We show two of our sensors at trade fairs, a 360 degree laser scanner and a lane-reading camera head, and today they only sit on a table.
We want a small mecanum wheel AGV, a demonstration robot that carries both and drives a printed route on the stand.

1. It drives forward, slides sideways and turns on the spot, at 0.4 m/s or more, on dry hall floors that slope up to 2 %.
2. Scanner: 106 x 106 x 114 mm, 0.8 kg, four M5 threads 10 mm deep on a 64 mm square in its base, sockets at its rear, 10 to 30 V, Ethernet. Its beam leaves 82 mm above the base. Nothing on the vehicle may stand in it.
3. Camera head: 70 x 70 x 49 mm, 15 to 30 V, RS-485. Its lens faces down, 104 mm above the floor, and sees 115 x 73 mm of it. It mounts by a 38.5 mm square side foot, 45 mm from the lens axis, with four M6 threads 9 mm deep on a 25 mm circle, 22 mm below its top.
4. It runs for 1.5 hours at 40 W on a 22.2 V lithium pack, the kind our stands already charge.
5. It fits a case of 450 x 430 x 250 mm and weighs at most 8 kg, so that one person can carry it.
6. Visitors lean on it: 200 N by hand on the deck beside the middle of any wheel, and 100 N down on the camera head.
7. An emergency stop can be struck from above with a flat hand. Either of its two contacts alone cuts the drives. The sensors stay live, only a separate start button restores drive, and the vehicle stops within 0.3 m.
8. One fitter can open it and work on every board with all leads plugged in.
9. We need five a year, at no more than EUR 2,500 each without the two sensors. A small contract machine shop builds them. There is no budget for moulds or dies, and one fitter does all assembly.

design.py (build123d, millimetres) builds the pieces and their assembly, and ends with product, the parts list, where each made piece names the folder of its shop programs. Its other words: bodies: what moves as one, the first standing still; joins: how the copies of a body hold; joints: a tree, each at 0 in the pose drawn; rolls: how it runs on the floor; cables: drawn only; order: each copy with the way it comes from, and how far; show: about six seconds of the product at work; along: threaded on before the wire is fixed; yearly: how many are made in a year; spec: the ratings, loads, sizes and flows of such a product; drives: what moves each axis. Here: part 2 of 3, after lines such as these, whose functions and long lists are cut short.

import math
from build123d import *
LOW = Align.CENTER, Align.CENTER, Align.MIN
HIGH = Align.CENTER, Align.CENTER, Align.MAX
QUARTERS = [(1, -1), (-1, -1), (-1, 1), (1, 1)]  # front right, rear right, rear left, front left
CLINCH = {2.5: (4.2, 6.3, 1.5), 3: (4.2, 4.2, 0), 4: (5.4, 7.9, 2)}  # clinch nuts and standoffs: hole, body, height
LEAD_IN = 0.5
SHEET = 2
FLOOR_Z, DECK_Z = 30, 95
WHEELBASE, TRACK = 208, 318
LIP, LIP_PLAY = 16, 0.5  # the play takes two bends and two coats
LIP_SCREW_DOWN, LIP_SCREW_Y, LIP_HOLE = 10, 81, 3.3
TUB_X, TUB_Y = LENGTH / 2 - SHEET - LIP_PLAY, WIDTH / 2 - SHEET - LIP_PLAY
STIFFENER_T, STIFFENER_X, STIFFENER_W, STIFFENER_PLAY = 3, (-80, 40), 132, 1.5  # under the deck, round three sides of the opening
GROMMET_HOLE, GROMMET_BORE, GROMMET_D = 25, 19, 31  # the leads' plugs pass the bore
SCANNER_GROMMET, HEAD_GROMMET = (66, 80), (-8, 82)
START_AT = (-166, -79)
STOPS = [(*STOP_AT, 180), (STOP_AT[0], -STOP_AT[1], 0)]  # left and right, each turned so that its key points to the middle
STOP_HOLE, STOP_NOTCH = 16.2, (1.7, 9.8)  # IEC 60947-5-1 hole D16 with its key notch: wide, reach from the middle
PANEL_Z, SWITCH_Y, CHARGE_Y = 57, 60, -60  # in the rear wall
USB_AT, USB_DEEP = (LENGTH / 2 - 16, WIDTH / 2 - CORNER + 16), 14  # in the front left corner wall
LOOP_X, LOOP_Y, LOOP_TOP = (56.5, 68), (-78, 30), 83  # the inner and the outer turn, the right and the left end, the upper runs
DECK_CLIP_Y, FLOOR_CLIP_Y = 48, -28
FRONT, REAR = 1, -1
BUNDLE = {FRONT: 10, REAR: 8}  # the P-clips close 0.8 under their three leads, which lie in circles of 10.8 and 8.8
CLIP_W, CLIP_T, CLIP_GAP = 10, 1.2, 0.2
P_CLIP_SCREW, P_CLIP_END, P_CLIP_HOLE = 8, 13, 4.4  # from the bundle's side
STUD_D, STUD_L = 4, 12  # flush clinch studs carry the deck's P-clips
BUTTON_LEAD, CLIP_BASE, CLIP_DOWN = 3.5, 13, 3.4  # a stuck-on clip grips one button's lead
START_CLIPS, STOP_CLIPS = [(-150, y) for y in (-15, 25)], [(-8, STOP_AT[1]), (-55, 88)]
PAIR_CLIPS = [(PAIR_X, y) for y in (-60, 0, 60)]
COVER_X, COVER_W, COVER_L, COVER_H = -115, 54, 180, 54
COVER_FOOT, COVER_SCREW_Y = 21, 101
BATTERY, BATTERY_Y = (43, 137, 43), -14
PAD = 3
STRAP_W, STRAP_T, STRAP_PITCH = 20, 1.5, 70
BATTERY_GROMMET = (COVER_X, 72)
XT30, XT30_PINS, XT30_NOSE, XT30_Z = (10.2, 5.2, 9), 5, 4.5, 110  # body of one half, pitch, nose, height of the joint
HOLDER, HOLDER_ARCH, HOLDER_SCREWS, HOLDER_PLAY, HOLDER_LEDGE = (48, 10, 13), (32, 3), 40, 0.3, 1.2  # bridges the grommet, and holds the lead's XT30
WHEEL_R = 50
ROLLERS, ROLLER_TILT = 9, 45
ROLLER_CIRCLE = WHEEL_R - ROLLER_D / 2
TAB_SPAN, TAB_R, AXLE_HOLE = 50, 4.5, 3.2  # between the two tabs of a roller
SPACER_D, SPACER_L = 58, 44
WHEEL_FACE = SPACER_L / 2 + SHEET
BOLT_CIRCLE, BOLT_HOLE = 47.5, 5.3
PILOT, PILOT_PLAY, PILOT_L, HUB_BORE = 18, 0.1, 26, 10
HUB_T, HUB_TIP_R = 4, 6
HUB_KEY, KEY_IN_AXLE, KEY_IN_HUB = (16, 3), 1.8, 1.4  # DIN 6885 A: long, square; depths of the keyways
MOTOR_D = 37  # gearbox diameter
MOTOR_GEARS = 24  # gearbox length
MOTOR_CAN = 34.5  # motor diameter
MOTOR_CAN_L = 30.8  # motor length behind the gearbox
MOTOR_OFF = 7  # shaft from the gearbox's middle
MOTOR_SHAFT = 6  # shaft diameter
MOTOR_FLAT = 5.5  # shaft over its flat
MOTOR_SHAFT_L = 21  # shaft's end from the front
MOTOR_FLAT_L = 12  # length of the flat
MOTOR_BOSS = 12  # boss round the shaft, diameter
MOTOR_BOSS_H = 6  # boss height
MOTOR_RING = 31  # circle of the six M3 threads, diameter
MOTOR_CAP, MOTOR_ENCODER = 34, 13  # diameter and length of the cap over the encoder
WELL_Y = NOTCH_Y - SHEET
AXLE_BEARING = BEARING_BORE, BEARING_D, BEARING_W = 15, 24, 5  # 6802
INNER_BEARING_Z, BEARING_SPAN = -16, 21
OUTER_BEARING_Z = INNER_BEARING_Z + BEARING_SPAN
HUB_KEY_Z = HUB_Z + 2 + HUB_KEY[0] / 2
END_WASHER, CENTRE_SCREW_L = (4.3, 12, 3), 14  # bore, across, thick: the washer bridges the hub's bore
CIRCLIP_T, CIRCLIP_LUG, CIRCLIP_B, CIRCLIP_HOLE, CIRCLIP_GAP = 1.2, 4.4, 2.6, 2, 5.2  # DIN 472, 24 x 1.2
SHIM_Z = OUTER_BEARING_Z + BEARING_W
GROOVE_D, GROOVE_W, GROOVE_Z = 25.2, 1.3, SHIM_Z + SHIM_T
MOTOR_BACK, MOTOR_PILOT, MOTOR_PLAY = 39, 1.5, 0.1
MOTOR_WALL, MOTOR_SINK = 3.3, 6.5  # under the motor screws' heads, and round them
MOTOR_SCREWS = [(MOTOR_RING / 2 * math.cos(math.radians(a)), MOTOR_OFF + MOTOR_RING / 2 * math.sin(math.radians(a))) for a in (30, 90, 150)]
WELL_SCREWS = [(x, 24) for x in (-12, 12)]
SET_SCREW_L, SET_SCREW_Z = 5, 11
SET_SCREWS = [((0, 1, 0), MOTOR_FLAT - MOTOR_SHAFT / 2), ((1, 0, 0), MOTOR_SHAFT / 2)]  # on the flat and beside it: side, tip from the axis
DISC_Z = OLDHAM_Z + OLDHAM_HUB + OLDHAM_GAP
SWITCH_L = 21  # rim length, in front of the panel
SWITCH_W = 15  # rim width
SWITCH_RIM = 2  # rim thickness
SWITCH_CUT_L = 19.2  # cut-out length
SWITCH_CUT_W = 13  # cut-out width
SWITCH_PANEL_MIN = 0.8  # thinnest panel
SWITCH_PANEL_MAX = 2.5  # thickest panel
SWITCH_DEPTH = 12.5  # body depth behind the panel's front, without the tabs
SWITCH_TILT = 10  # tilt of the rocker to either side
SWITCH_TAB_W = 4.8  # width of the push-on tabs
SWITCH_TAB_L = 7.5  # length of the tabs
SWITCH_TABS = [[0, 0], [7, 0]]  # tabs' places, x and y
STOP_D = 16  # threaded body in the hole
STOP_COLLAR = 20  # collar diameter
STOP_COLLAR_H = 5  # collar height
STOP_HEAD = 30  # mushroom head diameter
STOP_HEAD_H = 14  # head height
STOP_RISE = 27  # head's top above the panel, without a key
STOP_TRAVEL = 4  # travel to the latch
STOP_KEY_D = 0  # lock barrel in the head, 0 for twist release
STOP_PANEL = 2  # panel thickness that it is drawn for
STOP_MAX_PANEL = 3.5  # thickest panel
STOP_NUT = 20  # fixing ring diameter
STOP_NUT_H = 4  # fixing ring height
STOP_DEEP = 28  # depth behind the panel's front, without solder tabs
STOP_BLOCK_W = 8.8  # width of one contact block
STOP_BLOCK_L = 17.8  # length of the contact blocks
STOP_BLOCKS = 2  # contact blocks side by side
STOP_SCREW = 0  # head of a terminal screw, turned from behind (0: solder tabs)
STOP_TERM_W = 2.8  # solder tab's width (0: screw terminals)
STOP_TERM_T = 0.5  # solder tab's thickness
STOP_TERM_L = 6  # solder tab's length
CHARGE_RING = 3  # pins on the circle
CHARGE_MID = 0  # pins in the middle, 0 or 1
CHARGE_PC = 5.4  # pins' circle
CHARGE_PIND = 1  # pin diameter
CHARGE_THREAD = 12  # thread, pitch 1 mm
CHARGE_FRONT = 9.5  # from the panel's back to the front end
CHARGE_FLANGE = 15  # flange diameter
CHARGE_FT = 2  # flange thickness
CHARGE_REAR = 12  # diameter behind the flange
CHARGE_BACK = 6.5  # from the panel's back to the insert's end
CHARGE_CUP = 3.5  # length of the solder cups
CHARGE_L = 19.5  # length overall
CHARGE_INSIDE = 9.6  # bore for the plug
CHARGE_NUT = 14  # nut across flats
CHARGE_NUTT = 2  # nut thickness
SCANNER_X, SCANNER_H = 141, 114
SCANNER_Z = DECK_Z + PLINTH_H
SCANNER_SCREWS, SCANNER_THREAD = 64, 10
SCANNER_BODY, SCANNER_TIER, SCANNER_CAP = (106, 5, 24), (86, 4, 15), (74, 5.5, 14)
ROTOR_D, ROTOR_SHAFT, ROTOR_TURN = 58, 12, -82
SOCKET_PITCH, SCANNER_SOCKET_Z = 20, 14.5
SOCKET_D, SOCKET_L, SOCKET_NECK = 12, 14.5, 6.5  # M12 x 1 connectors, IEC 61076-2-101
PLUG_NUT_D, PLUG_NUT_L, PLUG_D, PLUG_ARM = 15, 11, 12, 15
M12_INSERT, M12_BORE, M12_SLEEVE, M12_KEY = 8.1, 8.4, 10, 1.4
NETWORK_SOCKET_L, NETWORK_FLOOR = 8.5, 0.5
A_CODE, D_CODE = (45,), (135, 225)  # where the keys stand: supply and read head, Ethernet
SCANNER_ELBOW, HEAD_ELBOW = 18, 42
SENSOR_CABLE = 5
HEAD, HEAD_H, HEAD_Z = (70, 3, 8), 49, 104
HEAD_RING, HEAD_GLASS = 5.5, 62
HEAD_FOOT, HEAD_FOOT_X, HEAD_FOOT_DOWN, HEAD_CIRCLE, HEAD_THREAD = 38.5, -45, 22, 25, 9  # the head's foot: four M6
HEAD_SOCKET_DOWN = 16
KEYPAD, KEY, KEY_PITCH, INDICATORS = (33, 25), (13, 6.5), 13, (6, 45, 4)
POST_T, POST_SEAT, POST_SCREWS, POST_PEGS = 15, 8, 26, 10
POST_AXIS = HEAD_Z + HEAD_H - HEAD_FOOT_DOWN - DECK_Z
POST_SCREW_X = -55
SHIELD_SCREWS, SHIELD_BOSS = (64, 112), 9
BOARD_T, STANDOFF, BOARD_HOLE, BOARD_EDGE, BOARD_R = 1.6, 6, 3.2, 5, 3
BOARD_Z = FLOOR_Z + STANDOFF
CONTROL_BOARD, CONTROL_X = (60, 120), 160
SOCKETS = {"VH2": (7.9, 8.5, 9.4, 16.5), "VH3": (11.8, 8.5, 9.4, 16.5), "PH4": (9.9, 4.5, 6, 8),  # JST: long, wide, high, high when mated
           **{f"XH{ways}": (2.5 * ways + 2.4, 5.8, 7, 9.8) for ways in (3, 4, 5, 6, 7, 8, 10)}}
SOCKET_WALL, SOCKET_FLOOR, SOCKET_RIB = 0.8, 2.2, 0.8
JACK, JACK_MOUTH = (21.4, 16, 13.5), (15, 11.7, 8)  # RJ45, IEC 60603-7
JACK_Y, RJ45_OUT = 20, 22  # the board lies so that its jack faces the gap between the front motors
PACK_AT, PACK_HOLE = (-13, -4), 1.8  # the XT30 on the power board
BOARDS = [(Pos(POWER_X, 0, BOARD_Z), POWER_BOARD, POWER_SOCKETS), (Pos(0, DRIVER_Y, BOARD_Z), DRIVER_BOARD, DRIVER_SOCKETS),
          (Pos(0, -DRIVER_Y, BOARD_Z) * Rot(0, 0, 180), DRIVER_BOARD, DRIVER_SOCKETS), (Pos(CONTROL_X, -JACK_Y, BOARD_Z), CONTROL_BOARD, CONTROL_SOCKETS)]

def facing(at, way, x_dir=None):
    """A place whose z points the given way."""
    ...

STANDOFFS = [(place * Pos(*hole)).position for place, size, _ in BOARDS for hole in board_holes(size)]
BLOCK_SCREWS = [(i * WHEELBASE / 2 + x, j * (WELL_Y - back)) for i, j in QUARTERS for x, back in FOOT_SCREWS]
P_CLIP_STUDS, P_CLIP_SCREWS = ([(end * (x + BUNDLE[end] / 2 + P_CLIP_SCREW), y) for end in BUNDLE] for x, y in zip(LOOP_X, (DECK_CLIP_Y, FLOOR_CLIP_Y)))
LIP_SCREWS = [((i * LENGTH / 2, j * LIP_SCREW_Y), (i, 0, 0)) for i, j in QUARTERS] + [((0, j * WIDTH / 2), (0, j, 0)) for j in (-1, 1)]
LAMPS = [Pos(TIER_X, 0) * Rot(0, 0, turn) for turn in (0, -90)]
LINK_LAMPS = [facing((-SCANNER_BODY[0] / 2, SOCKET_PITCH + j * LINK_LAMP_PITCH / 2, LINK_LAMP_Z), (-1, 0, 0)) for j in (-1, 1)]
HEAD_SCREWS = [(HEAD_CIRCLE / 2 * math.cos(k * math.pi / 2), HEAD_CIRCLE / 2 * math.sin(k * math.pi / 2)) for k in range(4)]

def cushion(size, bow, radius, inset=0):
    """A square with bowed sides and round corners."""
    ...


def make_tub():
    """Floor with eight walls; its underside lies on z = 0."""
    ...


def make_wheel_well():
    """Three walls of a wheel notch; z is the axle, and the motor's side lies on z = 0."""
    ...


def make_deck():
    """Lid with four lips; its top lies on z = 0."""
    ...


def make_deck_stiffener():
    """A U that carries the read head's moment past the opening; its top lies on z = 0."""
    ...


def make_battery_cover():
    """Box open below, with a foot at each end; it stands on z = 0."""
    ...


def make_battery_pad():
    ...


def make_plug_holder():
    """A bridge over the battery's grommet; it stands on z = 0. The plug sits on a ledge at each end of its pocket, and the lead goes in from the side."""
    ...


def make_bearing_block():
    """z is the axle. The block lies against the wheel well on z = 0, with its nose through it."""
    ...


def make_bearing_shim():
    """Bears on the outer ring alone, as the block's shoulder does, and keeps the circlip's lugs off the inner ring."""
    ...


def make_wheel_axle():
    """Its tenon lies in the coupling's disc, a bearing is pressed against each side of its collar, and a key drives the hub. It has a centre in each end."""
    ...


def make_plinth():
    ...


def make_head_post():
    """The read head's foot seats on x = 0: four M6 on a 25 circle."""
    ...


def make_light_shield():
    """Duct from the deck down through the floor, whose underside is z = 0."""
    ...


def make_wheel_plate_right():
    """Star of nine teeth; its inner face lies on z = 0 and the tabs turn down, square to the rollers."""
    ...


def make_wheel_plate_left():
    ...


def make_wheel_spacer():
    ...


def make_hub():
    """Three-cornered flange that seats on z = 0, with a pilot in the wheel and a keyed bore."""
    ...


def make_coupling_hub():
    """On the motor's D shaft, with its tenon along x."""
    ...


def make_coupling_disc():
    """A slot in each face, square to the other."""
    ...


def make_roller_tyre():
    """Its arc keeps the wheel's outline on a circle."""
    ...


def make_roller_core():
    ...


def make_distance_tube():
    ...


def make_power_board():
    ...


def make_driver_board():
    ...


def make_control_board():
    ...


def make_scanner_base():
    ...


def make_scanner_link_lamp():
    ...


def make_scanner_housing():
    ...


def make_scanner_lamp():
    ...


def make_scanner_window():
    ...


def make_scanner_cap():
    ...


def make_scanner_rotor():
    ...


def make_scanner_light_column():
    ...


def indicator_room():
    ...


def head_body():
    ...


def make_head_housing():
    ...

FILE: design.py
def make_head_indicators():
    with BuildPart() as strip:
        add(head_body())
        add(indicator_room(), mode=Mode.INTERSECT)
        with Locations((HEAD[0] / 2, 0, HEAD_H)), GridLocations(0, INDICATORS[1] / 7, 1, 6):  # seven lamps
            Box(2 * INDICATORS[0], 1.5, 2, align=HIGH, mode=Mode.SUBTRACT)
    return strip.part


def make_head_ring():
    with BuildPart() as ring:
        extrude(cushion(*HEAD), amount=HEAD_RING)
        fillet(ring.faces().sort_by(Axis.Z)[0].edges(), 1)
        Hole(HEAD_GLASS / 2)
    return ring.part


def make_head_glass():
    with BuildPart() as glass:
        with Locations((0, 0, HEAD_RING)):
            Cylinder(HEAD_GLASS / 2, HEAD_RING - 1, align=HIGH)
    return glass.part


# Bought: M12 connectors; z points away from the sensor

def m12_keys(code, play=0):
    """The keys that code a connector: ribs in the male half's bore, grooves in the female half's insert."""
    with BuildSketch() as keys, Locations(*[Rot(0, 0, turn) * Pos(M12_BORE / 2, 0) for turn in code]):
        Circle(M12_KEY / 2 + play)
    return keys.sketch


def make_m12_socket():
    """A-coded, male."""
    with BuildPart() as socket:
        with BuildSketch():
            RegularPolygon(7, 6, major_radius=False)
        extrude(amount=2.5)
        Cylinder(SOCKET_D / 2, SOCKET_L, align=LOW)
        chamfer(socket.edges().group_by(Axis.Z)[-1], LEAD_IN)
        with BuildSketch(Plane.XY.offset(SOCKET_NECK)):
            Circle(M12_BORE / 2)
            add(m12_keys(A_CODE), mode=Mode.SUBTRACT)
        extrude(amount=SOCKET_L, mode=Mode.SUBTRACT)
    return socket.part


def make_m12_network_socket():
    """D-coded, female."""
    with BuildPart() as socket:
        with BuildSketch():
            RegularPolygon(7, 6, major_radius=False)
        extrude(amount=2.5)
        Cylinder(6.9, NETWORK_SOCKET_L, align=LOW)
        with BuildSketch(Plane.XY.offset(NETWORK_FLOOR)):
            Circle(SOCKET_D / 2)
            Circle(M12_INSERT / 2, mode=Mode.SUBTRACT)
            add(m12_keys(D_CODE, 0.1))
        extrude(amount=NETWORK_SOCKET_L, mode=Mode.SUBTRACT)
    return socket.part


def make_m12_cap():
    with BuildPart() as cap:
        with Locations((0, 0, SOCKET_NECK)):
            Cylinder(7, SOCKET_L - SOCKET_NECK + 1.5, align=LOW)
            fillet(cap.edges().group_by(Axis.Z)[-1], 1)
            Cylinder(SOCKET_D / 2, SOCKET_L - SOCKET_NECK, align=LOW, mode=Mode.SUBTRACT)
    return cap.part


def m12_grip(bore):
    """The ribbed grip of a plug's nut."""
    with BuildSketch() as grip:
        Circle(PLUG_NUT_D / 2)
        with PolarLocations(PLUG_NUT_D / 2, 18):
            Rectangle(0.6, 0.8, mode=Mode.SUBTRACT)
        Circle(bore / 2, mode=Mode.SUBTRACT)
    return grip.sketch


def make_m12_nut():
    with BuildPart() as nut:
        extrude(Pos(0, 0, SOCKET_NECK) * m12_grip(M12_INSERT + 0.1), amount=PLUG_NUT_L)
        Cylinder(SOCKET_D / 2, SOCKET_L, align=LOW, mode=Mode.SUBTRACT)
    return nut.part


def make_m12_network_nut():
    """Its thread is outside, and goes into the socket."""
    with BuildPart() as nut:
        extrude(Pos(0, 0, NETWORK_SOCKET_L) * m12_grip(SOCKET_D), amount=SOCKET_NECK + PLUG_NUT_L - NETWORK_SOCKET_L)
        with BuildSketch(Plane.XY.offset(NETWORK_FLOOR + 1)):
            Circle(SOCKET_D / 2)
            Circle(M12_SLEEVE / 2 + 0.05, mode=Mode.SUBTRACT)
        extrude(amount=SOCKET_NECK + PLUG_NUT_L - NETWORK_FLOOR - 1)
    return nut.part


def m12_elbow(elbow):
    """The moulded angle behind a plug's nut; the cable leaves along +x."""
    with BuildPart() as body:
        with Locations((0, 0, SOCKET_NECK + PLUG_NUT_L)):
            Cylinder(PLUG_D / 2, elbow + PLUG_D / 2 - PLUG_NUT_L, align=LOW)
        fillet(body.edges().group_by(Axis.Z)[-1], 3)
        with Locations(facing((0, 0, SOCKET_NECK + elbow), (1, 0, 0))):
            Cone(PLUG_D / 2 - 1.5, SENSOR_CABLE / 2 + 1, PLUG_ARM, align=LOW)
    return body.part


def make_m12_plug(elbow):
    """A-coded, female."""
    with BuildPart() as plug:
        with BuildSketch(Plane.XY.offset(SOCKET_NECK + 1)):
            Circle(M12_INSERT / 2)
            add(m12_keys(A_CODE, 0.1), mode=Mode.SUBTRACT)
        extrude(amount=PLUG_NUT_L)
        add(m12_elbow(elbow))
    return plug.part


def make_m12_network_plug():
    """D-coded, male."""
    with BuildPart() as plug:
        with Locations((0, 0, NETWORK_FLOOR)):
            Cylinder(M12_SLEEVE / 2, SOCKET_NECK + PLUG_NUT_L, align=LOW)
        with BuildSketch():
            Circle(M12_BORE / 2)
            add(m12_keys(D_CODE), mode=Mode.SUBTRACT)
        extrude(amount=NETWORK_SOCKET_L + 0.5, mode=Mode.SUBTRACT)
        add(m12_elbow(SCANNER_ELBOW))
    return plug.part


# Bought: gear motor, with the gearbox's front on z = 0

def make_motor_motor():
    end = -MOTOR_GEARS - MOTOR_CAN_L
    top = Align.CENTER, Align.CENTER, Align.MAX
    with BuildPart() as motor:
        with Locations((0, -MOTOR_OFF, 0)):
            Cylinder(MOTOR_D / 2, 3, align=top)  # front plate
            Cylinder(MOTOR_D / 2 - 0.3, MOTOR_GEARS, align=top)
            with Locations((0, 0, 1 - MOTOR_GEARS)):
                Cylinder(MOTOR_D / 2, 1, align=top)
            with Locations((0, 0, -MOTOR_GEARS)):
                Cylinder(MOTOR_CAN / 2, MOTOR_CAN_L, align=top)
            with PolarLocations(MOTOR_RING / 2, 6, 30):
                Cylinder(1.5, 6, mode=Mode.SUBTRACT)
        Cylinder(MOTOR_BOSS / 2, MOTOR_BOSS_H, align=(Align.CENTER, Align.CENTER, Align.MIN))
        Cylinder(MOTOR_SHAFT / 2 + 0.03, 2 * MOTOR_BOSS_H, mode=Mode.SUBTRACT)
        with Locations((0, -MOTOR_OFF, end)):  # a cap shuts in the terminals and the encoder's magnet
            Cylinder(MOTOR_CAP / 2, MOTOR_ENCODER, align=top)
        fillet(motor.edges().group_by(Axis.Z)[0], 2)
    return motor.part


def make_motor_shaft():
    with BuildPart() as shaft:
        with Locations((0, 0, -MOTOR_BOSS_H + 0.1)):
            Cylinder(MOTOR_SHAFT / 2, MOTOR_SHAFT_L + MOTOR_BOSS_H - 0.1, align=(Align.CENTER, Align.CENTER, Align.MIN))
        chamfer(shaft.edges().group_by(Axis.Z)[-1], 0.5)
        with Locations((0, MOTOR_FLAT - MOTOR_SHAFT / 2, MOTOR_SHAFT_L - MOTOR_FLAT_L)):
            Box(MOTOR_SHAFT, MOTOR_SHAFT, MOTOR_FLAT_L, align=(Align.CENTER, Align.MIN, Align.MIN), mode=Mode.SUBTRACT)
    return shaft.part


# Bought: battery, switches and sockets; a panel's front is z = 0, but for the charging socket its back is

def make_battery():
    with BuildPart() as battery:
        Box(*BATTERY, align=LOW)
        fillet(battery.edges(), 2)
    return battery.part


def make_strap():
    """Closed round battery, pad and deck, whose top is z = 0."""
    high = BATTERY[2] + PAD + SHEET
    with BuildPart() as strap:
        with BuildSketch(Plane.XZ), Locations((0, high / 2 - SHEET)):
            RectangleRounded(BATTERY[0] + 2 * STRAP_T, high + 2 * STRAP_T, STRAP_T + 0.5)
            RectangleRounded(BATTERY[0], high, 0.5, mode=Mode.SUBTRACT)
        extrude(amount=STRAP_W / 2, both=True)
    return strap.part


def make_grommet():
    with BuildPart() as grommet:
        Cylinder(GROMMET_D / 2, 2, align=LOW)
        fillet(grommet.edges().group_by(Axis.Z)[-1], 1.2)
        Cylinder(GROMMET_HOLE / 2, SHEET, align=HIGH)
        with Locations((0, 0, -SHEET)):  # tapered lip that snaps through the hole
            Cone(GROMMET_HOLE / 2 - 0.8, GROMMET_HOLE / 2 + 0.8, 3, align=HIGH)
        Hole(GROMMET_BORE / 2)
    return grommet.part


def make_battery_socket():
    """The XT30 half on the pack's leads; the two halves meet on z = 0."""
    with BuildPart() as socket:
        Box(*XT30, align=LOW)
        Box(XT30[0] - 1.4, XT30[1] - 1.4, XT30_NOSE, align=HIGH)
        chamfer(socket.edges().filter_by(Axis.Z).filter_by(lambda e: e.center().X < 0), 1)  # keyed by two cut corners
    return socket.part


def make_battery_plug():
    with BuildPart() as plug:
        Box(*XT30, align=HIGH)
        chamfer(plug.edges().filter_by(Axis.Z).group_by(Axis.X)[0], 1)
        add(make_battery_socket(), mode=Mode.SUBTRACT)
    return plug.part


def make_p_clip(bundle):
    """Its lower leg lies on z = 0, the bundle runs along y, and the screw is at +x."""
    r, b = bundle / 2 + CLIP_T / 2, 1 + CLIP_T / 2  # to the middle of the band: the loop, the upper leg's bend
    middle, upper, tip = r + CLIP_T / 2, 1.5 * CLIP_T + CLIP_GAP, bundle / 2 + P_CLIP_END
    fall = math.degrees(math.asin((middle - upper - b) / (r + b)))
    knee = (r + b) * math.cos(math.radians(fall))
    with BuildPart() as band:
        with BuildLine(Plane.XZ) as path:
            Line((tip, CLIP_T / 2), (0, CLIP_T / 2))
            CenterArc((0, middle), r, -90, -270 - fall)
            CenterArc((knee, upper + b), b, 180 - fall, 90 + fall)
            Line((knee, upper), (tip, upper))
        with BuildSketch(Plane(origin=(tip, 0, CLIP_T / 2), x_dir=(0, 1, 0), z_dir=(-1, 0, 0))):
            Rectangle(CLIP_W, CLIP_T)
        sweep(path=path.line)
        with Locations((bundle / 2 + P_CLIP_SCREW, 0)):
            Cylinder(P_CLIP_HOLE / 2, bundle, mode=Mode.SUBTRACT)
        fillet(band.edges().filter_by(Axis.Z).group_by(Axis.X)[-1], 0.4 * CLIP_W)
    return band.part


def make_cable_clip():
    """Stuck under z = 0; the lead runs along y, and is pressed in through the slit."""
    with BuildPart() as clip:
        with BuildSketch():
            RectangleRounded(CLIP_BASE, CLIP_BASE, 2)
        extrude(amount=-CLIP_T)
        with BuildSketch(Plane.XZ), Locations((0, -CLIP_DOWN)):
            Circle(CLIP_DOWN - CLIP_T / 2)
            Circle(CLIP_DOWN - 1.5 * CLIP_T, mode=Mode.SUBTRACT)
            Rectangle(CLIP_DOWN, 2, align=(Align.MIN, Align.CENTER), mode=Mode.SUBTRACT)
        extrude(amount=CLIP_W / 2, both=True)
    return clip.part


def make_stop_body():
    with BuildPart() as body:
        Cylinder(STOP_COLLAR / 2, STOP_COLLAR_H, align=(Align.CENTER, Align.CENTER, Align.MIN))
        fillet(body.edges().group_by(Axis.Z)[-1], 1.2)
        Cylinder(STOP_D / 2, STOP_MAX_PANEL + STOP_NUT_H + 2, rotation=(180, 0, 0), align=(Align.CENTER, Align.CENTER, Align.MIN))
        with Locations((0, STOP_NOTCH[1] - 0.4)):  # a key in the panel's notch takes the twist that releases it
            Box(STOP_NOTCH[0] - 0.3, STOP_D / 4, STOP_PANEL - 0.2, align=(Align.CENTER, Align.MAX, Align.MAX))
        with Locations((0, 0, STOP_COLLAR_H)):
            Cylinder(0.41 * STOP_D + 0.15, 2 * STOP_TRAVEL + 2, mode=Mode.SUBTRACT)  # the head's stem slides here
    return body.part


def make_stop_head():
    with BuildPart() as head:
        with Locations((0, 0, STOP_RISE - STOP_HEAD_H / 2)):
            Cylinder(STOP_HEAD / 2, STOP_HEAD_H)
        fillet(head.edges().group_by(Axis.Z)[-1], 0.5 * STOP_HEAD_H)
        fillet(head.edges().group_by(Axis.Z)[0], 1.5)
        with Locations((0, 0, STOP_COLLAR_H - 0.8)):
            Cylinder(0.41 * STOP_D, STOP_RISE - STOP_COLLAR_H - 2, align=(Align.CENTER, Align.CENTER, Align.MIN))
        if STOP_KEY_D:
            with Locations((0, 0, STOP_RISE - 1)):
                Cylinder(STOP_KEY_D / 2, 5, align=(Align.CENTER, Align.CENTER, Align.MIN))
            with Locations((0, 0, STOP_RISE + 4)):
                Box(2, 0.55 * STOP_KEY_D, 6, mode=Mode.SUBTRACT)  # keyway
        else:
            with BuildSketch(Plane.XY.offset(STOP_RISE)):  # arrows that show the way to turn
                for a in (0, 120, 240):
                    SlotArc(CenterArc((0, 0), 0.19 * STOP_HEAD, a, 60), 0.035 * STOP_HEAD)
                    with Locations(Location((0.19 * STOP_HEAD * math.cos(math.radians(a)), 0.19 * STOP_HEAD * math.sin(math.radians(a)), 0), (0, 0, a + 30))):
                        RegularPolygon(0.07 * STOP_HEAD, 3)
            extrude(amount=-0.7, mode=Mode.SUBTRACT)
    return head.part


def make_stop_nut():
    with BuildPart() as nut:
        with Locations((0, 0, -STOP_PANEL - STOP_NUT_H / 2)):
            Cylinder(STOP_NUT / 2, STOP_NUT_H)
            with PolarLocations(STOP_NUT / 2, 12):
                Cylinder(0.05 * STOP_NUT, STOP_NUT_H, mode=Mode.SUBTRACT)
            Cylinder(STOP_D / 2, STOP_NUT_H, mode=Mode.SUBTRACT)
    return nut.part


def make_stop_contacts():
    top = -STOP_MAX_PANEL - STOP_NUT_H - 2
    with BuildPart() as contacts:
        with Locations((0, 0, top - 3)):
            Box(STOP_COLLAR, STOP_COLLAR, 6)  # coupling on the body's end
        fillet(contacts.edges().filter_by(Axis.Z), 2)
        with Locations((0, 0, (top - 6 - STOP_DEEP) / 2)):
            with GridLocations(STOP_BLOCK_W, 0, STOP_BLOCKS, 1):
                Box(STOP_BLOCK_W - 0.3, STOP_BLOCK_L, STOP_DEEP + top - 6)
        if STOP_SCREW:
            with GridLocations(STOP_BLOCK_W, STOP_BLOCK_L, STOP_BLOCKS, 2):
                with Locations((0, 0, 8 - STOP_DEEP)):
                    Box(4.5, 12, 4.5, mode=Mode.SUBTRACT)  # the wire goes in at the block's end
            with GridLocations(STOP_BLOCK_W, STOP_BLOCK_L - 10, STOP_BLOCKS, 2):
                with Locations((0, 0, -STOP_DEEP)):
                    Cylinder(STOP_SCREW / 2 + 0.5, 6, mode=Mode.SUBTRACT)
                with Locations((0, 0, 2.2 - STOP_DEEP)):
                    Cylinder(STOP_SCREW / 2, 2.4)  # terminal screw, sunk
                with Locations((0, 0, 1 - STOP_DEEP)):
                    Box(STOP_SCREW, 1, 1.6, mode=Mode.SUBTRACT)
        else:
            with Locations((0, 0, -STOP_DEEP - STOP_TERM_L / 2)):
                with GridLocations(STOP_BLOCK_W, STOP_BLOCK_L - 1.6 * STOP_TERM_W, STOP_BLOCKS, 2):
                    Box(STOP_TERM_W, STOP_TERM_T, STOP_TERM_L)
    return contacts.part


def make_panel_nut():
    with BuildPart() as nut:
        with BuildSketch(Plane.XY.offset(-SHEET)):
            RegularPolygon(7, 6, major_radius=False)
            Circle(6, mode=Mode.SUBTRACT)
        extrude(amount=-3)
    return nut.part


def make_start_body():
    with BuildPart() as body:
        Cylinder(7, 1.5, align=LOW)
        chamfer(body.edges().group_by(Axis.Z)[-1], 0.8)
        Cylinder(6, 12, align=HIGH)
        Cylinder(5, 18, align=HIGH)
        with Locations((0, 0, -18)), PolarLocations(1.6, 4):
            Box(0.5, 1.8, 5, align=HIGH)
        with Locations((0, 0, -2.5)):
            Cylinder(3.05, 5, align=LOW, mode=Mode.SUBTRACT)
    return body.part


def make_start_button():
    with BuildPart() as button:
        with Locations((0, 0, -1)):
            Cylinder(3, 4, align=LOW)
        fillet(button.edges().group_by(Axis.Z)[-1], 1)
    return button.part


def make_switch_housing():
    with BuildPart() as housing:
        with Locations((0, 0, SWITCH_RIM / 2)):
            Box(SWITCH_L, SWITCH_W, SWITCH_RIM)
        fillet(housing.edges().filter_by(Axis.Z), 1)
        chamfer(housing.faces().sort_by(Axis.Z)[-1].edges(), 0.5)
        with Locations((0, 0, -SWITCH_DEPTH / 2)):
            Box(SWITCH_CUT_L - 0.3, SWITCH_CUT_W - 0.3, SWITCH_DEPTH)
        with BuildSketch(Plane.XZ):  # snap wedges at both ends; their slopes take every panel thickness
            end = SWITCH_CUT_L / 2 - 0.2
            Polygon((end, -SWITCH_PANEL_MIN), (end + 0.75, -SWITCH_PANEL_MAX - 0.4), (end, -SWITCH_DEPTH * 0.65), align=None)
            mirror(about=Plane.YZ)
        extrude(amount=SWITCH_CUT_W * 0.22, both=True)
        with Locations((0, 0, -2.5 - SWITCH_L / 10)):  # well for the rocker
            Box(SWITCH_CUT_L - 2.3, SWITCH_CUT_W - 1.7, SWITCH_L, align=(Align.CENTER, Align.CENTER, Align.MIN), mode=Mode.SUBTRACT)
        with Locations(Location((0, 0, SWITCH_RIM / 2), (90, 0, 0))):
            Cylinder(0.65, SWITCH_CUT_W - 0.8, mode=Mode.SUBTRACT)  # the rocker's pivots snap in here
        with Locations(*[(x, y, -SWITCH_DEPTH - SWITCH_TAB_L / 2) for x, y in SWITCH_TABS]):
            Box(0.8, SWITCH_TAB_W, SWITCH_TAB_L)
        with Locations(*[Location((x, y, -SWITCH_DEPTH - SWITCH_TAB_L * 0.6), (0, 90, 0)) for x, y in SWITCH_TABS]):
            Cylinder(SWITCH_TAB_W / 7, 2, mode=Mode.SUBTRACT)
    return housing.part


def make_switch_rocker():
    r, slope = SWITCH_CUT_L / 2 - 1.3, math.tan(math.radians(SWITCH_TILT))
    top = SWITCH_RIM / 2 + 0.3  # height of the V's bottom above the pivot
    with BuildPart() as level:
        with BuildSketch(Plane.XZ):
            Circle(r)
            Polygon((0, top), (r, top + r * slope), (r, -2), (-r, -2), (-r, top + r * slope), align=None, mode=Mode.INTERSECT)
        extrude(amount=SWITCH_CUT_W / 2 - 1, both=True)
        with Locations(Location((0, 0, 0), (90, 0, 0))):
            Cylinder(0.6, SWITCH_CUT_W - 0.9)
        with BuildSketch(Plane(Location((0.55 * r, 0, top + 0.55 * r * slope), (0, -SWITCH_TILT, 0)))):
            Rectangle(r * 0.4, 0.6)  # I: on
        extrude(amount=-0.2, mode=Mode.SUBTRACT)
        with BuildSketch(Plane(Location((-0.55 * r, 0, top + 0.55 * r * slope), (0, SWITCH_TILT, 0)))):
            Circle(r * 0.2)  # O: off
            Circle(r * 0.2 - 0.5, mode=Mode.SUBTRACT)
        extrude(amount=-0.2, mode=Mode.SUBTRACT)
    with BuildPart() as rocker:
        with Locations(Location((0, 0, SWITCH_RIM / 2), (0, -SWITCH_TILT, 0))):
            add(level.part)
    return rocker.part


def make_charge_shell():
    with BuildPart() as shell:
        with BuildSketch(Plane.XY.offset(-CHARGE_BACK)):
            Circle(CHARGE_REAR / 2)
        extrude(amount=CHARGE_BACK)
        with BuildSketch(Plane.XY.offset(-CHARGE_FT)):
            Circle(CHARGE_FLANGE / 2)
        extrude(amount=CHARGE_FT)
        with BuildSketch():
            Circle(CHARGE_THREAD / 2)
        extrude(amount=CHARGE_FRONT)
        chamfer(shell.faces().sort_by(Axis.Z)[-1].edges(), 0.4)
        Cylinder(CHARGE_INSIDE / 2, 3 * CHARGE_L, mode=Mode.SUBTRACT)
        with Locations((0, CHARGE_INSIDE / 2, 0)):  # the slot for the plug's key
            Box(2.2, 1.2, CHARGE_FRONT + 1, align=(Align.CENTER, Align.CENTER, Align.MIN), mode=Mode.SUBTRACT)
    return shell.part


def make_charge_insert():
    with BuildPart() as insert:
        with Locations((0, 0, -CHARGE_BACK)):
            Cylinder(CHARGE_INSIDE / 2 - 0.03, CHARGE_BACK + 1, align=(Align.CENTER, Align.CENTER, Align.MIN))
        with PolarLocations(CHARGE_PC / 2, CHARGE_RING, start_angle=90 + 180 / CHARGE_RING):
            Cylinder(CHARGE_PIND / 2 + 0.03, 3 * CHARGE_L, mode=Mode.SUBTRACT)
        if CHARGE_MID:
            Cylinder(CHARGE_PIND / 2 + 0.03, 3 * CHARGE_L, mode=Mode.SUBTRACT)
    return insert.part


def make_charge_pins():
    with BuildPart() as pins:
        with BuildSketch(Plane.XY.offset(-CHARGE_BACK - CHARGE_CUP)) as ends:
            with PolarLocations(CHARGE_PC / 2, CHARGE_RING, start_angle=90 + 180 / CHARGE_RING):
                Circle(CHARGE_PIND / 2)
            if CHARGE_MID:
                Circle(CHARGE_PIND / 2)
        extrude(amount=CHARGE_L - 2)
        chamfer(pins.faces().group_by(Axis.Z)[-1].edges(), 0.2 * CHARGE_PIND)
        with BuildSketch(Plane.XY.offset(-CHARGE_BACK - CHARGE_CUP)):  # hollow ends for the solder
            with PolarLocations(CHARGE_PC / 2, CHARGE_RING, start_angle=90 + 180 / CHARGE_RING):
                Circle(0.32 * CHARGE_PIND)
            if CHARGE_MID:
                Circle(0.32 * CHARGE_PIND)
        extrude(amount=CHARGE_CUP - 0.5, mode=Mode.SUBTRACT)
    return pins.part


def make_charge_nut():
    with BuildPart() as nut:
        with BuildSketch(Plane.XY.offset(2)):
            RegularPolygon(CHARGE_NUT / 2, 6, major_radius=False)
            Circle(CHARGE_THREAD / 2 + 0.04, mode=Mode.SUBTRACT)
        extrude(amount=CHARGE_NUTT)
    return nut.part


def make_usb_socket():
    with BuildPart() as socket:
        Cylinder(7.5, 1.5, align=LOW)
        chamfer(socket.edges().group_by(Axis.Z)[-1], LEAD_IN)
        Cylinder(6, USB_DEEP, align=HIGH)
        with BuildSketch(Plane.XY.offset(1.5)):  # USB type C mouth and tongue
            SlotOverall(8.34, 2.56)
            Rectangle(6.69, 0.7, mode=Mode.SUBTRACT)
        extrude(amount=-6.2, mode=Mode.SUBTRACT)
    return socket.part


def make_socket(kind):
    long, wide, high, _ = SOCKETS[kind]
    with BuildPart() as socket:
        Box(long, wide, high, align=LOW)
        with Locations((0, 0, SOCKET_FLOOR)):
            Box(long - 2 * SOCKET_WALL, wide - 2 * SOCKET_WALL, high, align=LOW, mode=Mode.SUBTRACT)
            with Locations((0, wide / 2)), GridLocations(long - 4 * SOCKET_WALL, 0, 2, 1):
                Box(SOCKET_RIB + 0.2, wide, high, align=LOW, mode=Mode.SUBTRACT)  # a keyway at each end shuts out a shorter plug
    return socket.part


def make_plug(kind):
    long, wide, high, mated = SOCKETS[kind]
    with BuildPart() as plug:
        with Locations((0, 0, SOCKET_FLOOR)):
            Box(long - 2 * SOCKET_WALL, wide - 2 * SOCKET_WALL, mated - SOCKET_FLOOR, align=LOW)
            with Locations((0, wide / 4)), GridLocations(long - 4 * SOCKET_WALL, 0, 2, 1):
                Box(SOCKET_RIB, wide / 2, mated - SOCKET_FLOOR, align=LOW)  # keys
        with Locations((0, 0, mated)):
            Box(long, wide - 2 * SOCKET_WALL, 1.2, align=HIGH)  # grip
    return plug.part


def make_network_jack():
    """Its mouth lies on x = 0 and opens toward -x."""
    with BuildPart() as jack:
        Box(*JACK, align=(Align.MIN, Align.CENTER, Align.MIN))
        with Locations((0, 0, JACK[2] / 2)):
            Box(*JACK_MOUTH, align=(Align.MIN, Align.CENTER, Align.CENTER), mode=Mode.SUBTRACT)
    return jack.part


def make_network_plug():
    with BuildPart() as plug:
        with Locations((JACK_MOUTH[0], 0, JACK[2] / 2)):
            Box(JACK_MOUTH[0] + RJ45_OUT / 2, *JACK_MOUTH[1:], align=(Align.MAX, Align.CENTER, Align.CENTER))
        with Locations(facing((-RJ45_OUT / 2, 0, JACK[2] / 2), (-1, 0, 0))):
            Cone(3.9, 3.2, RJ45_OUT / 2, align=LOW)
    return plug.part


# Standard parts

HEADS = {"ISO4762": {3: (5.5, 3, 2.5), 4: (7, 4, 3), 5: (8.5, 5, 4), 6: (10, 6, 5)},  # across, high, key
         "ISO7380": {2.5: (4.7, 1.4, 1.5), 3: (5.7, 1.65, 2), 4: (7.6, 2.2, 2.5)},
         "ISO7045": {3: (5.6, 2.4, 3), 4: (8, 3.1, 4.4), 5: (9.5, 3.7, 4.9)}}


def make_screw(standard, d, length):
    across, high, key = HEADS[standard][d]
    with BuildPart() as screw:
        Cylinder(across / 2, high, align=LOW)
        fillet(screw.edges().group_by(Axis.Z)[-1], high * {"ISO4762": 0.1, "ISO7380": 0.85, "ISO7045": 0.55}[standard])
        Cylinder(d / 2, length, align=HIGH)
        chamfer(screw.edges().group_by(Axis.Z)[0], 0.12 * d)
        with BuildSketch(Plane.XY.offset(high)):
            if standard == "ISO7045":
                with PolarLocations(0, 2, 0, 180):
                    Rectangle(key, key / 5)
            else:
                RegularPolygon(key / 2, 6, major_radius=False)
        extrude(amount=-0.55 * high, mode=Mode.SUBTRACT)
    return screw.part


def make_set_screw():
    with BuildPart() as screw:
        Cylinder(2, SET_SCREW_L, align=HIGH)
        chamfer(screw.edges().group_by(Axis.Z)[0], 0.75)
        with BuildSketch():
            RegularPolygon(1, 6, major_radius=False)
        extrude(amount=-2.5, mode=Mode.SUBTRACT)
    return screw.part


def make_nut(d, across, high, with_collar=0):
    with BuildPart() as nut:
        with BuildSketch():
            RegularPolygon(across / 2, 6, major_radius=False)
        extrude(amount=high)
        if with_collar:
            Cylinder(0.47 * across, with_collar, align=LOW)
            fillet(nut.edges().group_by(Axis.Z)[-1], 0.08 * across)
        Hole(d / 2)
    return nut.part


def make_ring(bore, across, high, align=LOW):
    """Washers, standoffs and inserts."""
    with BuildPart() as ring:
        Cylinder(across / 2, high, align=align)
        Hole(bore / 2)
    return ring.part


def make_inner_ring(bore, across, wide):
    with BuildPart() as ring:
        Cylinder(bore / 2 + 0.16 * (across - bore), wide, align=LOW)
        Hole(bore / 2)
    return ring.part


def make_outer_ring(bore, across, wide):
    """With its balls and sunk shields."""
    with BuildPart() as ring:
        Cylinder(across / 2, wide, align=LOW)
        Hole(bore / 2 + 0.16 * (across - bore) + 0.05)
        with Locations((0, 0, 0), (0, 0, wide)):
            Cylinder(across / 2 - 0.16 * (across - bore), 0.6, mode=Mode.SUBTRACT)
    return ring.part

def make_circlip():
    """Sprung into its groove, with its gap at -y."""
    outer = GROOVE_D / 2
    reach, across = outer - CIRCLIP_LUG + CIRCLIP_HOLE, CIRCLIP_GAP / 2 + CIRCLIP_HOLE  # a plier hole from the middle of the ring, and of the gap
    turn = math.asin(across / reach)
    with BuildPart() as ring:
        with BuildSketch() as flat:
            Circle(outer + CIRCLIP_B)
            with Locations((0, -0.2 * CIRCLIP_B)):
                Circle(outer - 0.8 * CIRCLIP_B, mode=Mode.SUBTRACT)  # the ring thins toward its lugs
            with Locations(Rot(0, 0, math.degrees(turn)) * Pos(-CIRCLIP_GAP / 4, -outer)):
                Rectangle(2 * CIRCLIP_HOLE + CIRCLIP_GAP / 2, 2 * CIRCLIP_LUG)
            mirror(about=Plane.YZ)
            Circle(outer, mode=Mode.INTERSECT)
            Rectangle(CIRCLIP_GAP, 2 * outer, align=(Align.CENTER, Align.MAX), mode=Mode.SUBTRACT)
            fillet(flat.vertices(), 0.2 * CIRCLIP_B)
            with Locations(*[(side * across, -reach * math.cos(turn)) for side in (-1, 1)]):
                Circle(CIRCLIP_HOLE / 2, mode=Mode.SUBTRACT)
        extrude(amount=CIRCLIP_T)
    return ring.part


def make_hub_key():
    with BuildPart() as key:
        with BuildSketch():
            SlotOverall(*HUB_KEY)
        extrude(amount=HUB_KEY[1])
    return key.part


def make_stud():
    """Its head lies flush in the sheet's far face, z = 0."""
    with BuildPart() as stud:
        Cylinder(STUD_D / 2, STUD_L, align=LOW)
        chamfer(stud.edges().group_by(Axis.Z)[-1], 0.12 * STUD_D)
    return stud.part


def make_clinch_nut(d):
    shank, across, high = CLINCH[d]
    with BuildPart() as nut:
        Cylinder(across / 2, high, align=LOW)
        Cylinder(shank / 2, 0.9, align=HIGH)
        Hole(d / 2)
    return nut.part


# Where everything stands

WHEEL_NAMES = ["front right", "rear right", "rear left", "front left"]
WHEEL_TURNS, HUB_TURNS = [25, 80, 22, 80], [60, 0, 60, 0]
HANDS = [i * j for i, j in QUARTERS]  # like hands lie on a diagonal
UP, DOWN, FORE, AFT = (0, 0, 1), (0, 0, -1), (1, 0, 0), (-1, 0, 0)
OVER = Rot(180, 0, 0)

axles = [facing((i * WHEELBASE / 2, j * WELL_Y, WHEEL_R), (0, j, 0), (-j, 0, 0)) for i, j in QUARTERS]
motors = [axle * Pos(0, 0, -MOTOR_BACK) * Rot(0, 0, 180) for axle in axles]
wheels = [axle * Pos(0, 0, TRACK / 2 - WELL_Y) * Rot(0, 0, turn) for axle, turn in zip(axles, WHEEL_TURNS)]
drives = [wheel * Rot(0, 0, turn) for wheel, turn in zip(wheels, HUB_TURNS)]
spindles = [drive * Pos(0, 0, WELL_Y - TRACK / 2) for drive in drives]
shafts = [spindle * Pos(0, 0, -MOTOR_BACK) for spindle in spindles]
keys = [spindle * facing((0, HUB_BORE / 2 - KEY_IN_AXLE, HUB_KEY_Z), (0, 1, 0), UP) for spindle in spindles]
plates = {hand: [wheel * side * Pos(0, 0, SPACER_L / 2) for wheel, h in zip(wheels, HANDS) if h == hand for side in (OVER, Pos())] for hand in (1, -1)}
hub_bolts = [drive * Rot(0, 0, a) * Pos(BOLT_CIRCLE / 2, 0) for drive in drives for a in (0, 120, 240)]
plate_bolts = [drive * Rot(0, 0, a) * Pos(BOLT_CIRCLE / 2, 0) for drive in drives for a in (60, 180, 300)]
rollers = [wheel * Rot(0, 0, k * 360 / ROLLERS) * Pos(ROLLER_CIRCLE, 0) * Rot(-hand * ROLLER_TILT, 0, 0) for wheel, hand in zip(wheels, HANDS) for k in range(ROLLERS)]
axle_bearings = [axle * Pos(0, 0, z) for axle in axles for z in (INNER_BEARING_Z, OUTER_BEARING_Z)]
set_screws = [shaft * facing((0, 0, SET_SCREW_Z), side) * Pos(0, 0, tip + SET_SCREW_L) for shaft in shafts for side, tip in SET_SCREWS]
lip_screws = [facing((*at, DECK_Z - LIP_SCREW_DOWN), way) for at, way in LIP_SCREWS]
scanner = Pos(SCANNER_X, 0, SCANNER_Z)
head = Pos(0, 0, HEAD_Z)
scanner_sockets = [scanner * facing((-SCANNER_BODY[0] / 2, y, SCANNER_SOCKET_Z), AFT, (0, math.cos(math.radians(rise)), math.sin(math.radians(rise)))) for y, rise in ((-SOCKET_PITCH, 40), (0, 0), (SOCKET_PITCH, 55))]
head_sockets = [head * facing((x, HEAD[0] / 2, HEAD_H - HEAD_SOCKET_DOWN), (0, 1, 0), (-0.2, 0, -1)) for x in (-SOCKET_PITCH, 0, SOCKET_PITCH)]
plugged = [scanner_sockets[0], scanner_sockets[2], head_sockets[1]]
capped = [scanner_sockets[1], head_sockets[0], head_sockets[2]]
switch, charge = [facing((inside - TUB_X, y, PANEL_Z), AFT, (0, 1, 0)) for y, inside in ((SWITCH_Y, 0), (CHARGE_Y, SHEET))]
usb = facing((*USB_AT, PANEL_Z), (1, 1, 0), (-1, 1, 0))
battery_joint, pack_joint = Pos(*BATTERY_GROMMET, XT30_Z), BOARDS[0][0] * Pos(*PACK_AT, BOARD_T + XT30[2]) * Rot(0, 0, 180)
start, stops = Pos(*START_AT, DECK_Z), [Pos(x, y, DECK_Z) * Rot(0, 0, turn) for x, y, turn in STOPS]
holder_screws = [Pos(*BATTERY_GROMMET, DECK_Z) * Pos(i * HOLDER_SCREWS / 2, 0) * OVER for i in (-1, 1)]
p_clips = {end: [facing((end * LOOP_X[1], FLOOR_CLIP_Y, FLOOR_Z + SHEET), UP, (end, 0, 0)), facing((end * LOOP_X[0], DECK_CLIP_Y, DECK_Z - SHEET - under), DOWN, (end, 0, 0))]
           for end, under in ((FRONT, 0), (REAR, STIFFENER_T))}  # on the floor, under the deck
floor_clamps, deck_clamps = zip(*[[p * Pos(BUNDLE[end] / 2 + P_CLIP_SCREW, 0, 2 * CLIP_T + CLIP_GAP) for p in p_clips[end]] for end in BUNDLE])
deck_clips = [Pos(*at, DECK_Z - SHEET) * Rot(0, 0, turn) for at, turn in zip(START_CLIPS + STOP_CLIPS + PAIR_CLIPS, (0, 0, 90, 0, 0, 0, 0))]
sockets = [(board, ref, kind, place * Pos(x, y, BOARD_T) * Rot(0, 0, turn)) for board, (place, _, table) in enumerate(BOARDS) for ref, (kind, x, y, turn) in table.items()]
jack = BOARDS[3][0] * Pos(-CONTROL_BOARD[0] / 2, JACK_Y, BOARD_T)
scanner_screws = [(SCANNER_X + i * SCANNER_SCREWS / 2, j * SCANNER_SCREWS / 2) for i, j in QUARTERS]
shield_screws = [(i * SHIELD_SCREWS[0] / 2, j * SHIELD_SCREWS[1] / 2) for i, j in QUARTERS]


def at_all(places, piece):
    return [place * piece for place in places]


def of_kind(kind):
    return [place for _, _, k, place in sockets if k == kind]


if __name__ == "__main__":
    assembly = Compound(children=[
        Pos(0, 0, FLOOR_Z) * make_tub(),  # Tub-1
        *at_all(axles, make_wheel_well()),  # Wheel well
        Pos(0, 0, DECK_Z) * make_deck(),  # Deck-1
        Pos(0, 0, DECK_Z - SHEET) * make_deck_stiffener(),  # Deck stiffener-1
        *at_all(lip_screws, make_screw("ISO7380", 2.5, 8)),  # Lip screw
        *at_all([p * Pos(0, 0, -2 * SHEET - LIP_PLAY) * OVER for p in lip_screws], make_clinch_nut(2.5)),  # Lip nut
        Pos(0, 0, FLOOR_Z) * make_light_shield(),  # Light shield-1
        *at_all([Pos(*p, FLOOR_Z + SHEET) * OVER for p in shield_screws], make_ring(3, 4, 5, HIGH)),  # Shield insert
        *at_all([Pos(*p, FLOOR_Z) * OVER for p in shield_screws], make_screw("ISO7380", 3, 6)),  # Shield screw
        *at_all(axles, make_bearing_block()),  # Bearing block
        *at_all([Pos(*p, FLOOR_Z) * OVER for p in BLOCK_SCREWS], make_screw("ISO7380", 4, 8)),  # Block screw
        *at_all([axle * Pos(*p, SHEET) for axle in axles for p in WELL_SCREWS], make_screw("ISO7380", 4, 8)),  # Well screw
        *at_all(axle_bearings, make_outer_ring(*AXLE_BEARING)),  # Axle bearing outer ring
        *at_all(axle_bearings, make_inner_ring(*AXLE_BEARING)),  # Axle bearing inner ring
        *at_all([axle * Pos(0, 0, SHIM_Z) for axle in axles], make_bearing_shim()),  # Bearing shim
        *at_all([axle * Pos(0, 0, GROOVE_Z + GROOVE_W - CIRCLIP_T) for axle in axles], make_circlip()),  # Circlip
        *at_all(motors, make_motor_motor()),  # Gear motor
        *at_all(shafts, make_motor_shaft()),  # Motor shaft
        *at_all([axle * Pos(*p, MOTOR_WALL - MOTOR_BACK) for axle in axles for p in MOTOR_SCREWS], make_screw("ISO4762", 3, 6)),  # Motor screw
        *at_all(shafts, make_coupling_hub()),  # Coupling hub
        *at_all(set_screws, make_set_screw()),  # Set screw
        *at_all([p * Pos(0, 0, DISC_Z) for p in shafts], make_coupling_disc()),  # Coupling disc
        *at_all(spindles, make_wheel_axle()),  # Wheel axle
        *at_all(keys, make_hub_key()),  # Hub key
        *at_all([p * Pos(0, 0, WHEEL_FACE) for p in drives], make_hub()),  # Hub
        *at_all([p * Pos(0, 0, WHEEL_FACE + HUB_T) for p in drives], make_ring(*END_WASHER)),  # Centre washer
        *at_all([p * Pos(0, 0, WHEEL_FACE + HUB_T + END_WASHER[2]) for p in drives], make_screw("ISO4762", 4, CENTRE_SCREW_L)),  # Centre screw
        *at_all(wheels, make_wheel_spacer()),  # Wheel spacer
        *at_all(plates[1], make_wheel_plate_right()),  # Wheel plate right
        *at_all(plates[-1], make_wheel_plate_left()),  # Wheel plate left
        *at_all([p * OVER * Pos(0, 0, WHEEL_FACE) for p in hub_bolts], make_screw("ISO4762", 5, 60)),  # Hub bolt
        *at_all([p * Pos(0, 0, WHEEL_FACE + HUB_T) for p in hub_bolts], make_nut(5, 8, 4.7, 6.2)),  # Hub nut
        *at_all([p * Pos(0, 0, WHEEL_FACE) for p in plate_bolts], make_screw("ISO7045", 5, 55)),  # Plate screw
        *at_all([p * OVER * Pos(0, 0, WHEEL_FACE) for p in plate_bolts], make_nut(5, 8, 4.7, 6.2)),  # Plate nut
        *at_all(rollers, make_roller_tyre()),  # Roller tyre
        *at_all(rollers, make_roller_core()),  # Roller core
        *at_all(rollers, make_distance_tube()),  # Distance tube
        *at_all([p * Pos(0, 0, TAB_SPAN / 2 + SHEET) for p in rollers], make_screw("ISO4762", 3, 60)),  # Roller axle
        *at_all([p * OVER * Pos(0, 0, TAB_SPAN / 2 + SHEET) * Rot(0, 0, 30) for p in rollers], make_nut(3, 5.5, 2.4, 4)),  # Axle nut
        Pos(SCANNER_X, 0, DECK_Z) * make_plinth(),  # Plinth-1
        scanner * make_scanner_base(),  # Scanner base-1
        scanner * make_scanner_housing(),  # Scanner housing-1
        *at_all([scanner * p for p in LAMPS], make_scanner_lamp()),  # Scanner lamp
        *at_all([scanner * p for p in LINK_LAMPS], make_scanner_link_lamp()),  # Scanner link lamp
        scanner * make_scanner_window(),  # Scanner window-1
        scanner * make_scanner_cap(),  # Scanner cap-1
        scanner * Rot(0, 0, ROTOR_TURN) * make_scanner_rotor(),  # Scanner rotor-1
        scanner * Rot(0, 0, ROTOR_TURN) * make_scanner_light_column(),  # Scanner light column-1
        *at_all(scanner_sockets[:2], make_m12_socket()),  # Scanner socket
        scanner_sockets[2] * make_m12_network_socket(),  # Scanner network socket-1
        *at_all([Pos(*p, DECK_Z - SHEET) * OVER for p in scanner_screws], make_screw("ISO4762", 5, 25)),  # Scanner screw
        Pos(HEAD_FOOT_X, 0, DECK_Z) * make_head_post(),  # Head post-1
        *at_all([Pos(POST_SCREW_X, j * POST_SCREWS / 2, DECK_Z) * OVER for j in (-1, 1)], make_ring(4, 5, 8, HIGH)),  # Post insert
        *at_all([Pos(POST_SCREW_X, j * POST_SCREWS / 2, DECK_Z - SHEET - STIFFENER_T) * OVER for j in (-1, 1)], make_screw("ISO7380", 4, 12)),  # Post screw
        head * make_head_housing(),  # Read head housing-1
        head * make_head_indicators(),  # Read head indicators-1
        head * make_head_ring(),  # Read head ring-1
        head * make_head_glass(),  # Read head glass-1
        *at_all(head_sockets, make_m12_socket()),  # Read head socket
        *at_all([facing((HEAD_FOOT_X - POST_SEAT, y, DECK_Z + POST_AXIS + z), AFT) for y, z in HEAD_SCREWS], make_screw("ISO4762", 6, 16)),  # Head screw
        plugged[0] * make_m12_plug(SCANNER_ELBOW),  # Scanner plug-1
        plugged[0] * make_m12_nut(),  # Scanner plug nut-1
        plugged[1] * make_m12_network_plug(),  # Scanner network plug-1
        plugged[1] * make_m12_network_nut(),  # Scanner network plug nut-1
        plugged[2] * make_m12_plug(HEAD_ELBOW),  # Read head plug-1
        plugged[2] * make_m12_nut(),  # Read head plug nut-1
        *at_all(capped, make_m12_cap()),  # Socket cap
        *at_all([Pos(*p, DECK_Z) for p in (SCANNER_GROMMET, HEAD_GROMMET, BATTERY_GROMMET)], make_grommet()),  # Grommet
        *at_all(deck_clips, make_cable_clip()),  # Cable clip
        *at_all(p_clips[FRONT], make_p_clip(BUNDLE[FRONT])),  # P-clip
        *at_all(p_clips[REAR], make_p_clip(BUNDLE[REAR])),  # Small P-clip
        *at_all([Pos(*p, z) * OVER for p, z in zip(P_CLIP_STUDS, (DECK_Z, DECK_Z - SHEET))], make_stud()),  # P-clip stud
        *at_all(deck_clamps, make_nut(4, 7, 3.2, 5)),  # Stud nut
        *at_all(floor_clamps, make_screw("ISO7045", 4, 8)),  # P-clip screw
        *at_all([Pos(*p, FLOOR_Z) * OVER for p in P_CLIP_SCREWS], make_clinch_nut(4)),  # P-clip nut
        Pos(*BATTERY_GROMMET, DECK_Z) * make_plug_holder(),  # Plug holder-1
        *at_all(holder_screws, make_ring(3, 4, 5, HIGH)),  # Holder insert
        *at_all([p * Pos(0, 0, SHEET) for p in holder_screws], make_screw("ISO7380", 3, 6)),  # Holder screw
        *at_all([battery_joint, pack_joint], make_battery_socket()),  # Battery socket
        battery_joint * make_battery_plug(),  # Battery plug-1
        pack_joint * make_battery_plug(),  # Battery board plug-1
        Pos(COVER_X, BATTERY_Y, DECK_Z) * make_battery_pad(),  # Battery pad-1
        Pos(COVER_X, BATTERY_Y, DECK_Z + PAD) * make_battery(),  # Battery-1
        *at_all([Pos(COVER_X, BATTERY_Y + j * STRAP_PITCH / 2, DECK_Z) for j in (-1, 1)], make_strap()),  # Battery strap
        Pos(COVER_X, 0, DECK_Z) * make_battery_cover(),  # Battery cover-1
        *at_all([Pos(COVER_X, j * COVER_SCREW_Y, DECK_Z - SHEET) * OVER for j in (-1, 1)], make_clinch_nut(4)),  # Cover nut
        *at_all([Pos(COVER_X, j * COVER_SCREW_Y, DECK_Z + SHEET) for j in (-1, 1)], make_screw("ISO7045", 4, 8)),  # Cover screw
        start * make_start_body(),  # Start button body-1
        start * make_start_button(),  # Start button-1
        start * make_panel_nut(),  # Start button nut-1
        *at_all(stops, make_stop_body()),  # Stop button body
        *at_all(stops, make_stop_head()),  # Stop button head
        *at_all(stops, make_stop_nut()),  # Stop button nut
        *at_all(stops, make_stop_contacts()),  # Stop button contacts
        switch * make_switch_housing(),  # Main switch housing-1
        switch * make_switch_rocker(),  # Main switch rocker-1
        charge * make_charge_shell(),  # Charging socket-1
        charge * make_charge_insert(),  # Charging socket insert-1
        charge * make_charge_pins(),  # Charging socket pins-1
        charge * make_charge_nut(),  # Charging socket nut-1
        usb * make_usb_socket(),  # USB socket-1
        usb * make_panel_nut(),  # USB socket nut-1
        BOARDS[0][0] * make_power_board(),  # Power board-1
        *at_all([BOARDS[1][0], BOARDS[2][0]], make_driver_board()),  # Driver board
        BOARDS[3][0] * make_control_board(),  # Control board-1
        *at_all([Pos(p.X, p.Y, FLOOR_Z) for p in STANDOFFS], make_ring(3, CLINCH[3][0], STANDOFF)),  # Standoff
        *at_all([Pos(p.X, p.Y, BOARD_Z + BOARD_T) for p in STANDOFFS], make_screw("ISO7045", 3, 6)),  # Board screw
        *at_all(of_kind("VH2"), make_socket("VH2")),  # VH2 socket
        *at_all(of_kind("VH2"), make_plug("VH2")),  # VH2 plug
        *at_all(of_kind("VH3"), make_socket("VH3")),  # VH3 socket
        *at_all(of_kind("VH3"), make_plug("VH3")),  # VH3 plug
        *at_all(of_kind("PH4"), make_socket("PH4")),  # PH4 socket
        *at_all(of_kind("PH4"), make_plug("PH4")),  # PH4 plug
        *at_all(of_kind("XH3"), make_socket("XH3")),  # XH3 socket
        *at_all(of_kind("XH3"), make_plug("XH3")),  # XH3 plug
        *at_all(of_kind("XH4"), make_socket("XH4")),  # XH4 socket
        *at_all(of_kind("XH4"), make_plug("XH4")),  # XH4 plug
        *at_all(of_kind("XH5"), make_socket("XH5")),  # XH5 socket
        *at_all(of_kind("XH5"), make_plug("XH5")),  # XH5 plug
        *at_all(of_kind("XH6"), make_socket("XH6")),  # XH6 socket
        *at_all(of_kind("XH6"), make_plug("XH6")),  # XH6 plug
        *at_all(of_kind("XH7"), make_socket("XH7")),  # XH7 socket
        *at_all(of_kind("XH7"), make_plug("XH7")),  # XH7 plug
        *at_all(of_kind("XH8"), make_socket("XH8")),  # XH8 socket
        *at_all(of_kind("XH8"), make_plug("XH8")),  # XH8 plug
        *at_all(of_kind("XH10"), make_socket("XH10")),  # XH10 socket
        *at_all(of_kind("XH10"), make_plug("XH10")),  # XH10 plug
        jack * make_network_jack(),  # Network jack-1
        jack * make_network_plug(),  # Network plug-1
    ])


# The product

def copies(name, count, group=0):
    """The names of count copies in a row: the first such row, or a later one."""
    return [f"{name}-{group * count + k + 1}" for k in range(count)]


def point(place, *at):
    return [round(v, 3) for v in (place * Pos(*at)).position]


def way(place, *along):
    return [round(v, 5) for v in (place * Pos(*along)).position - place.position]


def put(names, come_from=UP, travel=30, **more):
    return {"put": [names] if isinstance(names, str) else names, "from": list(come_from), "travel": travel, **more}


def thread(male, d, pitch, a, b):
    return {"male": male, "d": d, "pitch": pitch, "from": list(a), "to": list(b)}


def made(name, material, finish, **more):
    return {name: {"folder": name.lower().replace(" ", "_"), "material": material, "finish": finish, **more}}


def bought(what, material, finish, grams, *threads, **more):
    return {"bought": what, "material": material, "finish": finish, "grams": grams, **({"threads": list(threads)} if threads else {}), **more}


def cable(d, finish, *corners):
    """A cable from corner to corner, each rounded as widely as its neighbours allow; a fourth number limits the radius, in diameters."""
    widest = [d * (p[3] if len(p) > 3 else 7) for p in corners]
    corners = [Vector(*p[:3]) for p in corners]
    runs = [b - a for a, b in zip(corners, corners[1:])]
    need = [0, *(math.tan(math.radians(a.get_angle(b)) / 2) for a, b in zip(runs, runs[1:])), 0]
    fits = [run.length / max(a + b, 1e-6) for run, a, b in zip(runs, need, need[1:])]
    back = [0, *(n * min(radii) for n, *radii in zip(need[1:], fits, fits[1:], widest[1:])), 0]
    through = []
    for k, run in enumerate(runs):
        along = run.normalized()
        for p in (corners[k] + along * back[k], corners[k + 1] - along * back[k + 1]):
            if not through or (p - through[-1][0]).length > 1:
                through.append((p, along))
    through[-1] = (corners[-1], along)
    return {"d": d, "finish": finish, "through": [["frame", [round(v, 2) for v in p], [round(v, 4) for v in a]] for p, a in through]}


def into(board, ref, height, aside=0):
    """The last two corners of a cable that comes down into a plug from that height."""
    kind, place = next((k, p) for b, r, k, p in sockets if (b, r) == (board, ref))
    x, y, z = point(place, aside, 0, SOCKETS[kind][3])
    return [(x, y, height), (x, y, z)]


def out_of(board, ref, height, aside=0):
    return into(board, ref, height, aside)[::-1]


def service_loop(end, lane, enter, leave):
    """The corners of one of a coil's three leads: in at y = enter, through the deck's P-clip, round three bows, through the floor's P-clip, out at y = leave."""
    aside, outside = LANES[end][lane]
    inner, outer = (end * (x + aside) for x in LOOP_X)
    bottom, clamped = (point(clip, 0, 0, CLIP_T + BUNDLE[end] / 2 - outside)[2] for clip in p_clips[end])
    top, right, left = LOOP_TOP + outside, LOOP_Y[0] - outside, LOOP_Y[1] + outside
    return [(inner, enter, clamped, 3.1), (inner, DECK_CLIP_Y - CLIP_W, clamped), (inner, DECK_CLIP_Y - 3 * CLIP_W, top), (inner, right, top), (inner, right, bottom),
            (inner, left, bottom), (outer, left, top), (outer, right, top), (outer, right, bottom), (outer, leave, bottom, 3.1)]


def tail(k, elbow, length):
    """The first two corners of a sensor's cable."""
    return [point(plugged[k], x, 0, SOCKET_NECK + elbow) for x in (PLUG_ARM, length)]


POWER, LEFT, RIGHT, CONTROL = range(4)
BOARD_NAMES = ["Power board-1", "Driver board-1", "Driver board-2", "Control board-1"]
socket_names = [(board, kind, [k for _, _, k, _ in sockets[:n + 1]].count(kind)) for n, (board, _, kind, _) in enumerate(sockets)]
PAINT, GREEN = "#3d4243 paint", "#10b9a0 plastic"
MOTOR = "gear motor 37 mm, 24 V, 100 rpm, 0.35 N m, encoder under an end cap"
WHEEL = "mecanum wheel 100 mm, nine nitrile rollers on ball bearings, 15 kg, from a set of two left and two right"
SCANNER = "laser scanner 360 degrees, head turned by a brushless motor, 30 m, Ethernet, 10 to 30 V, 10 W"
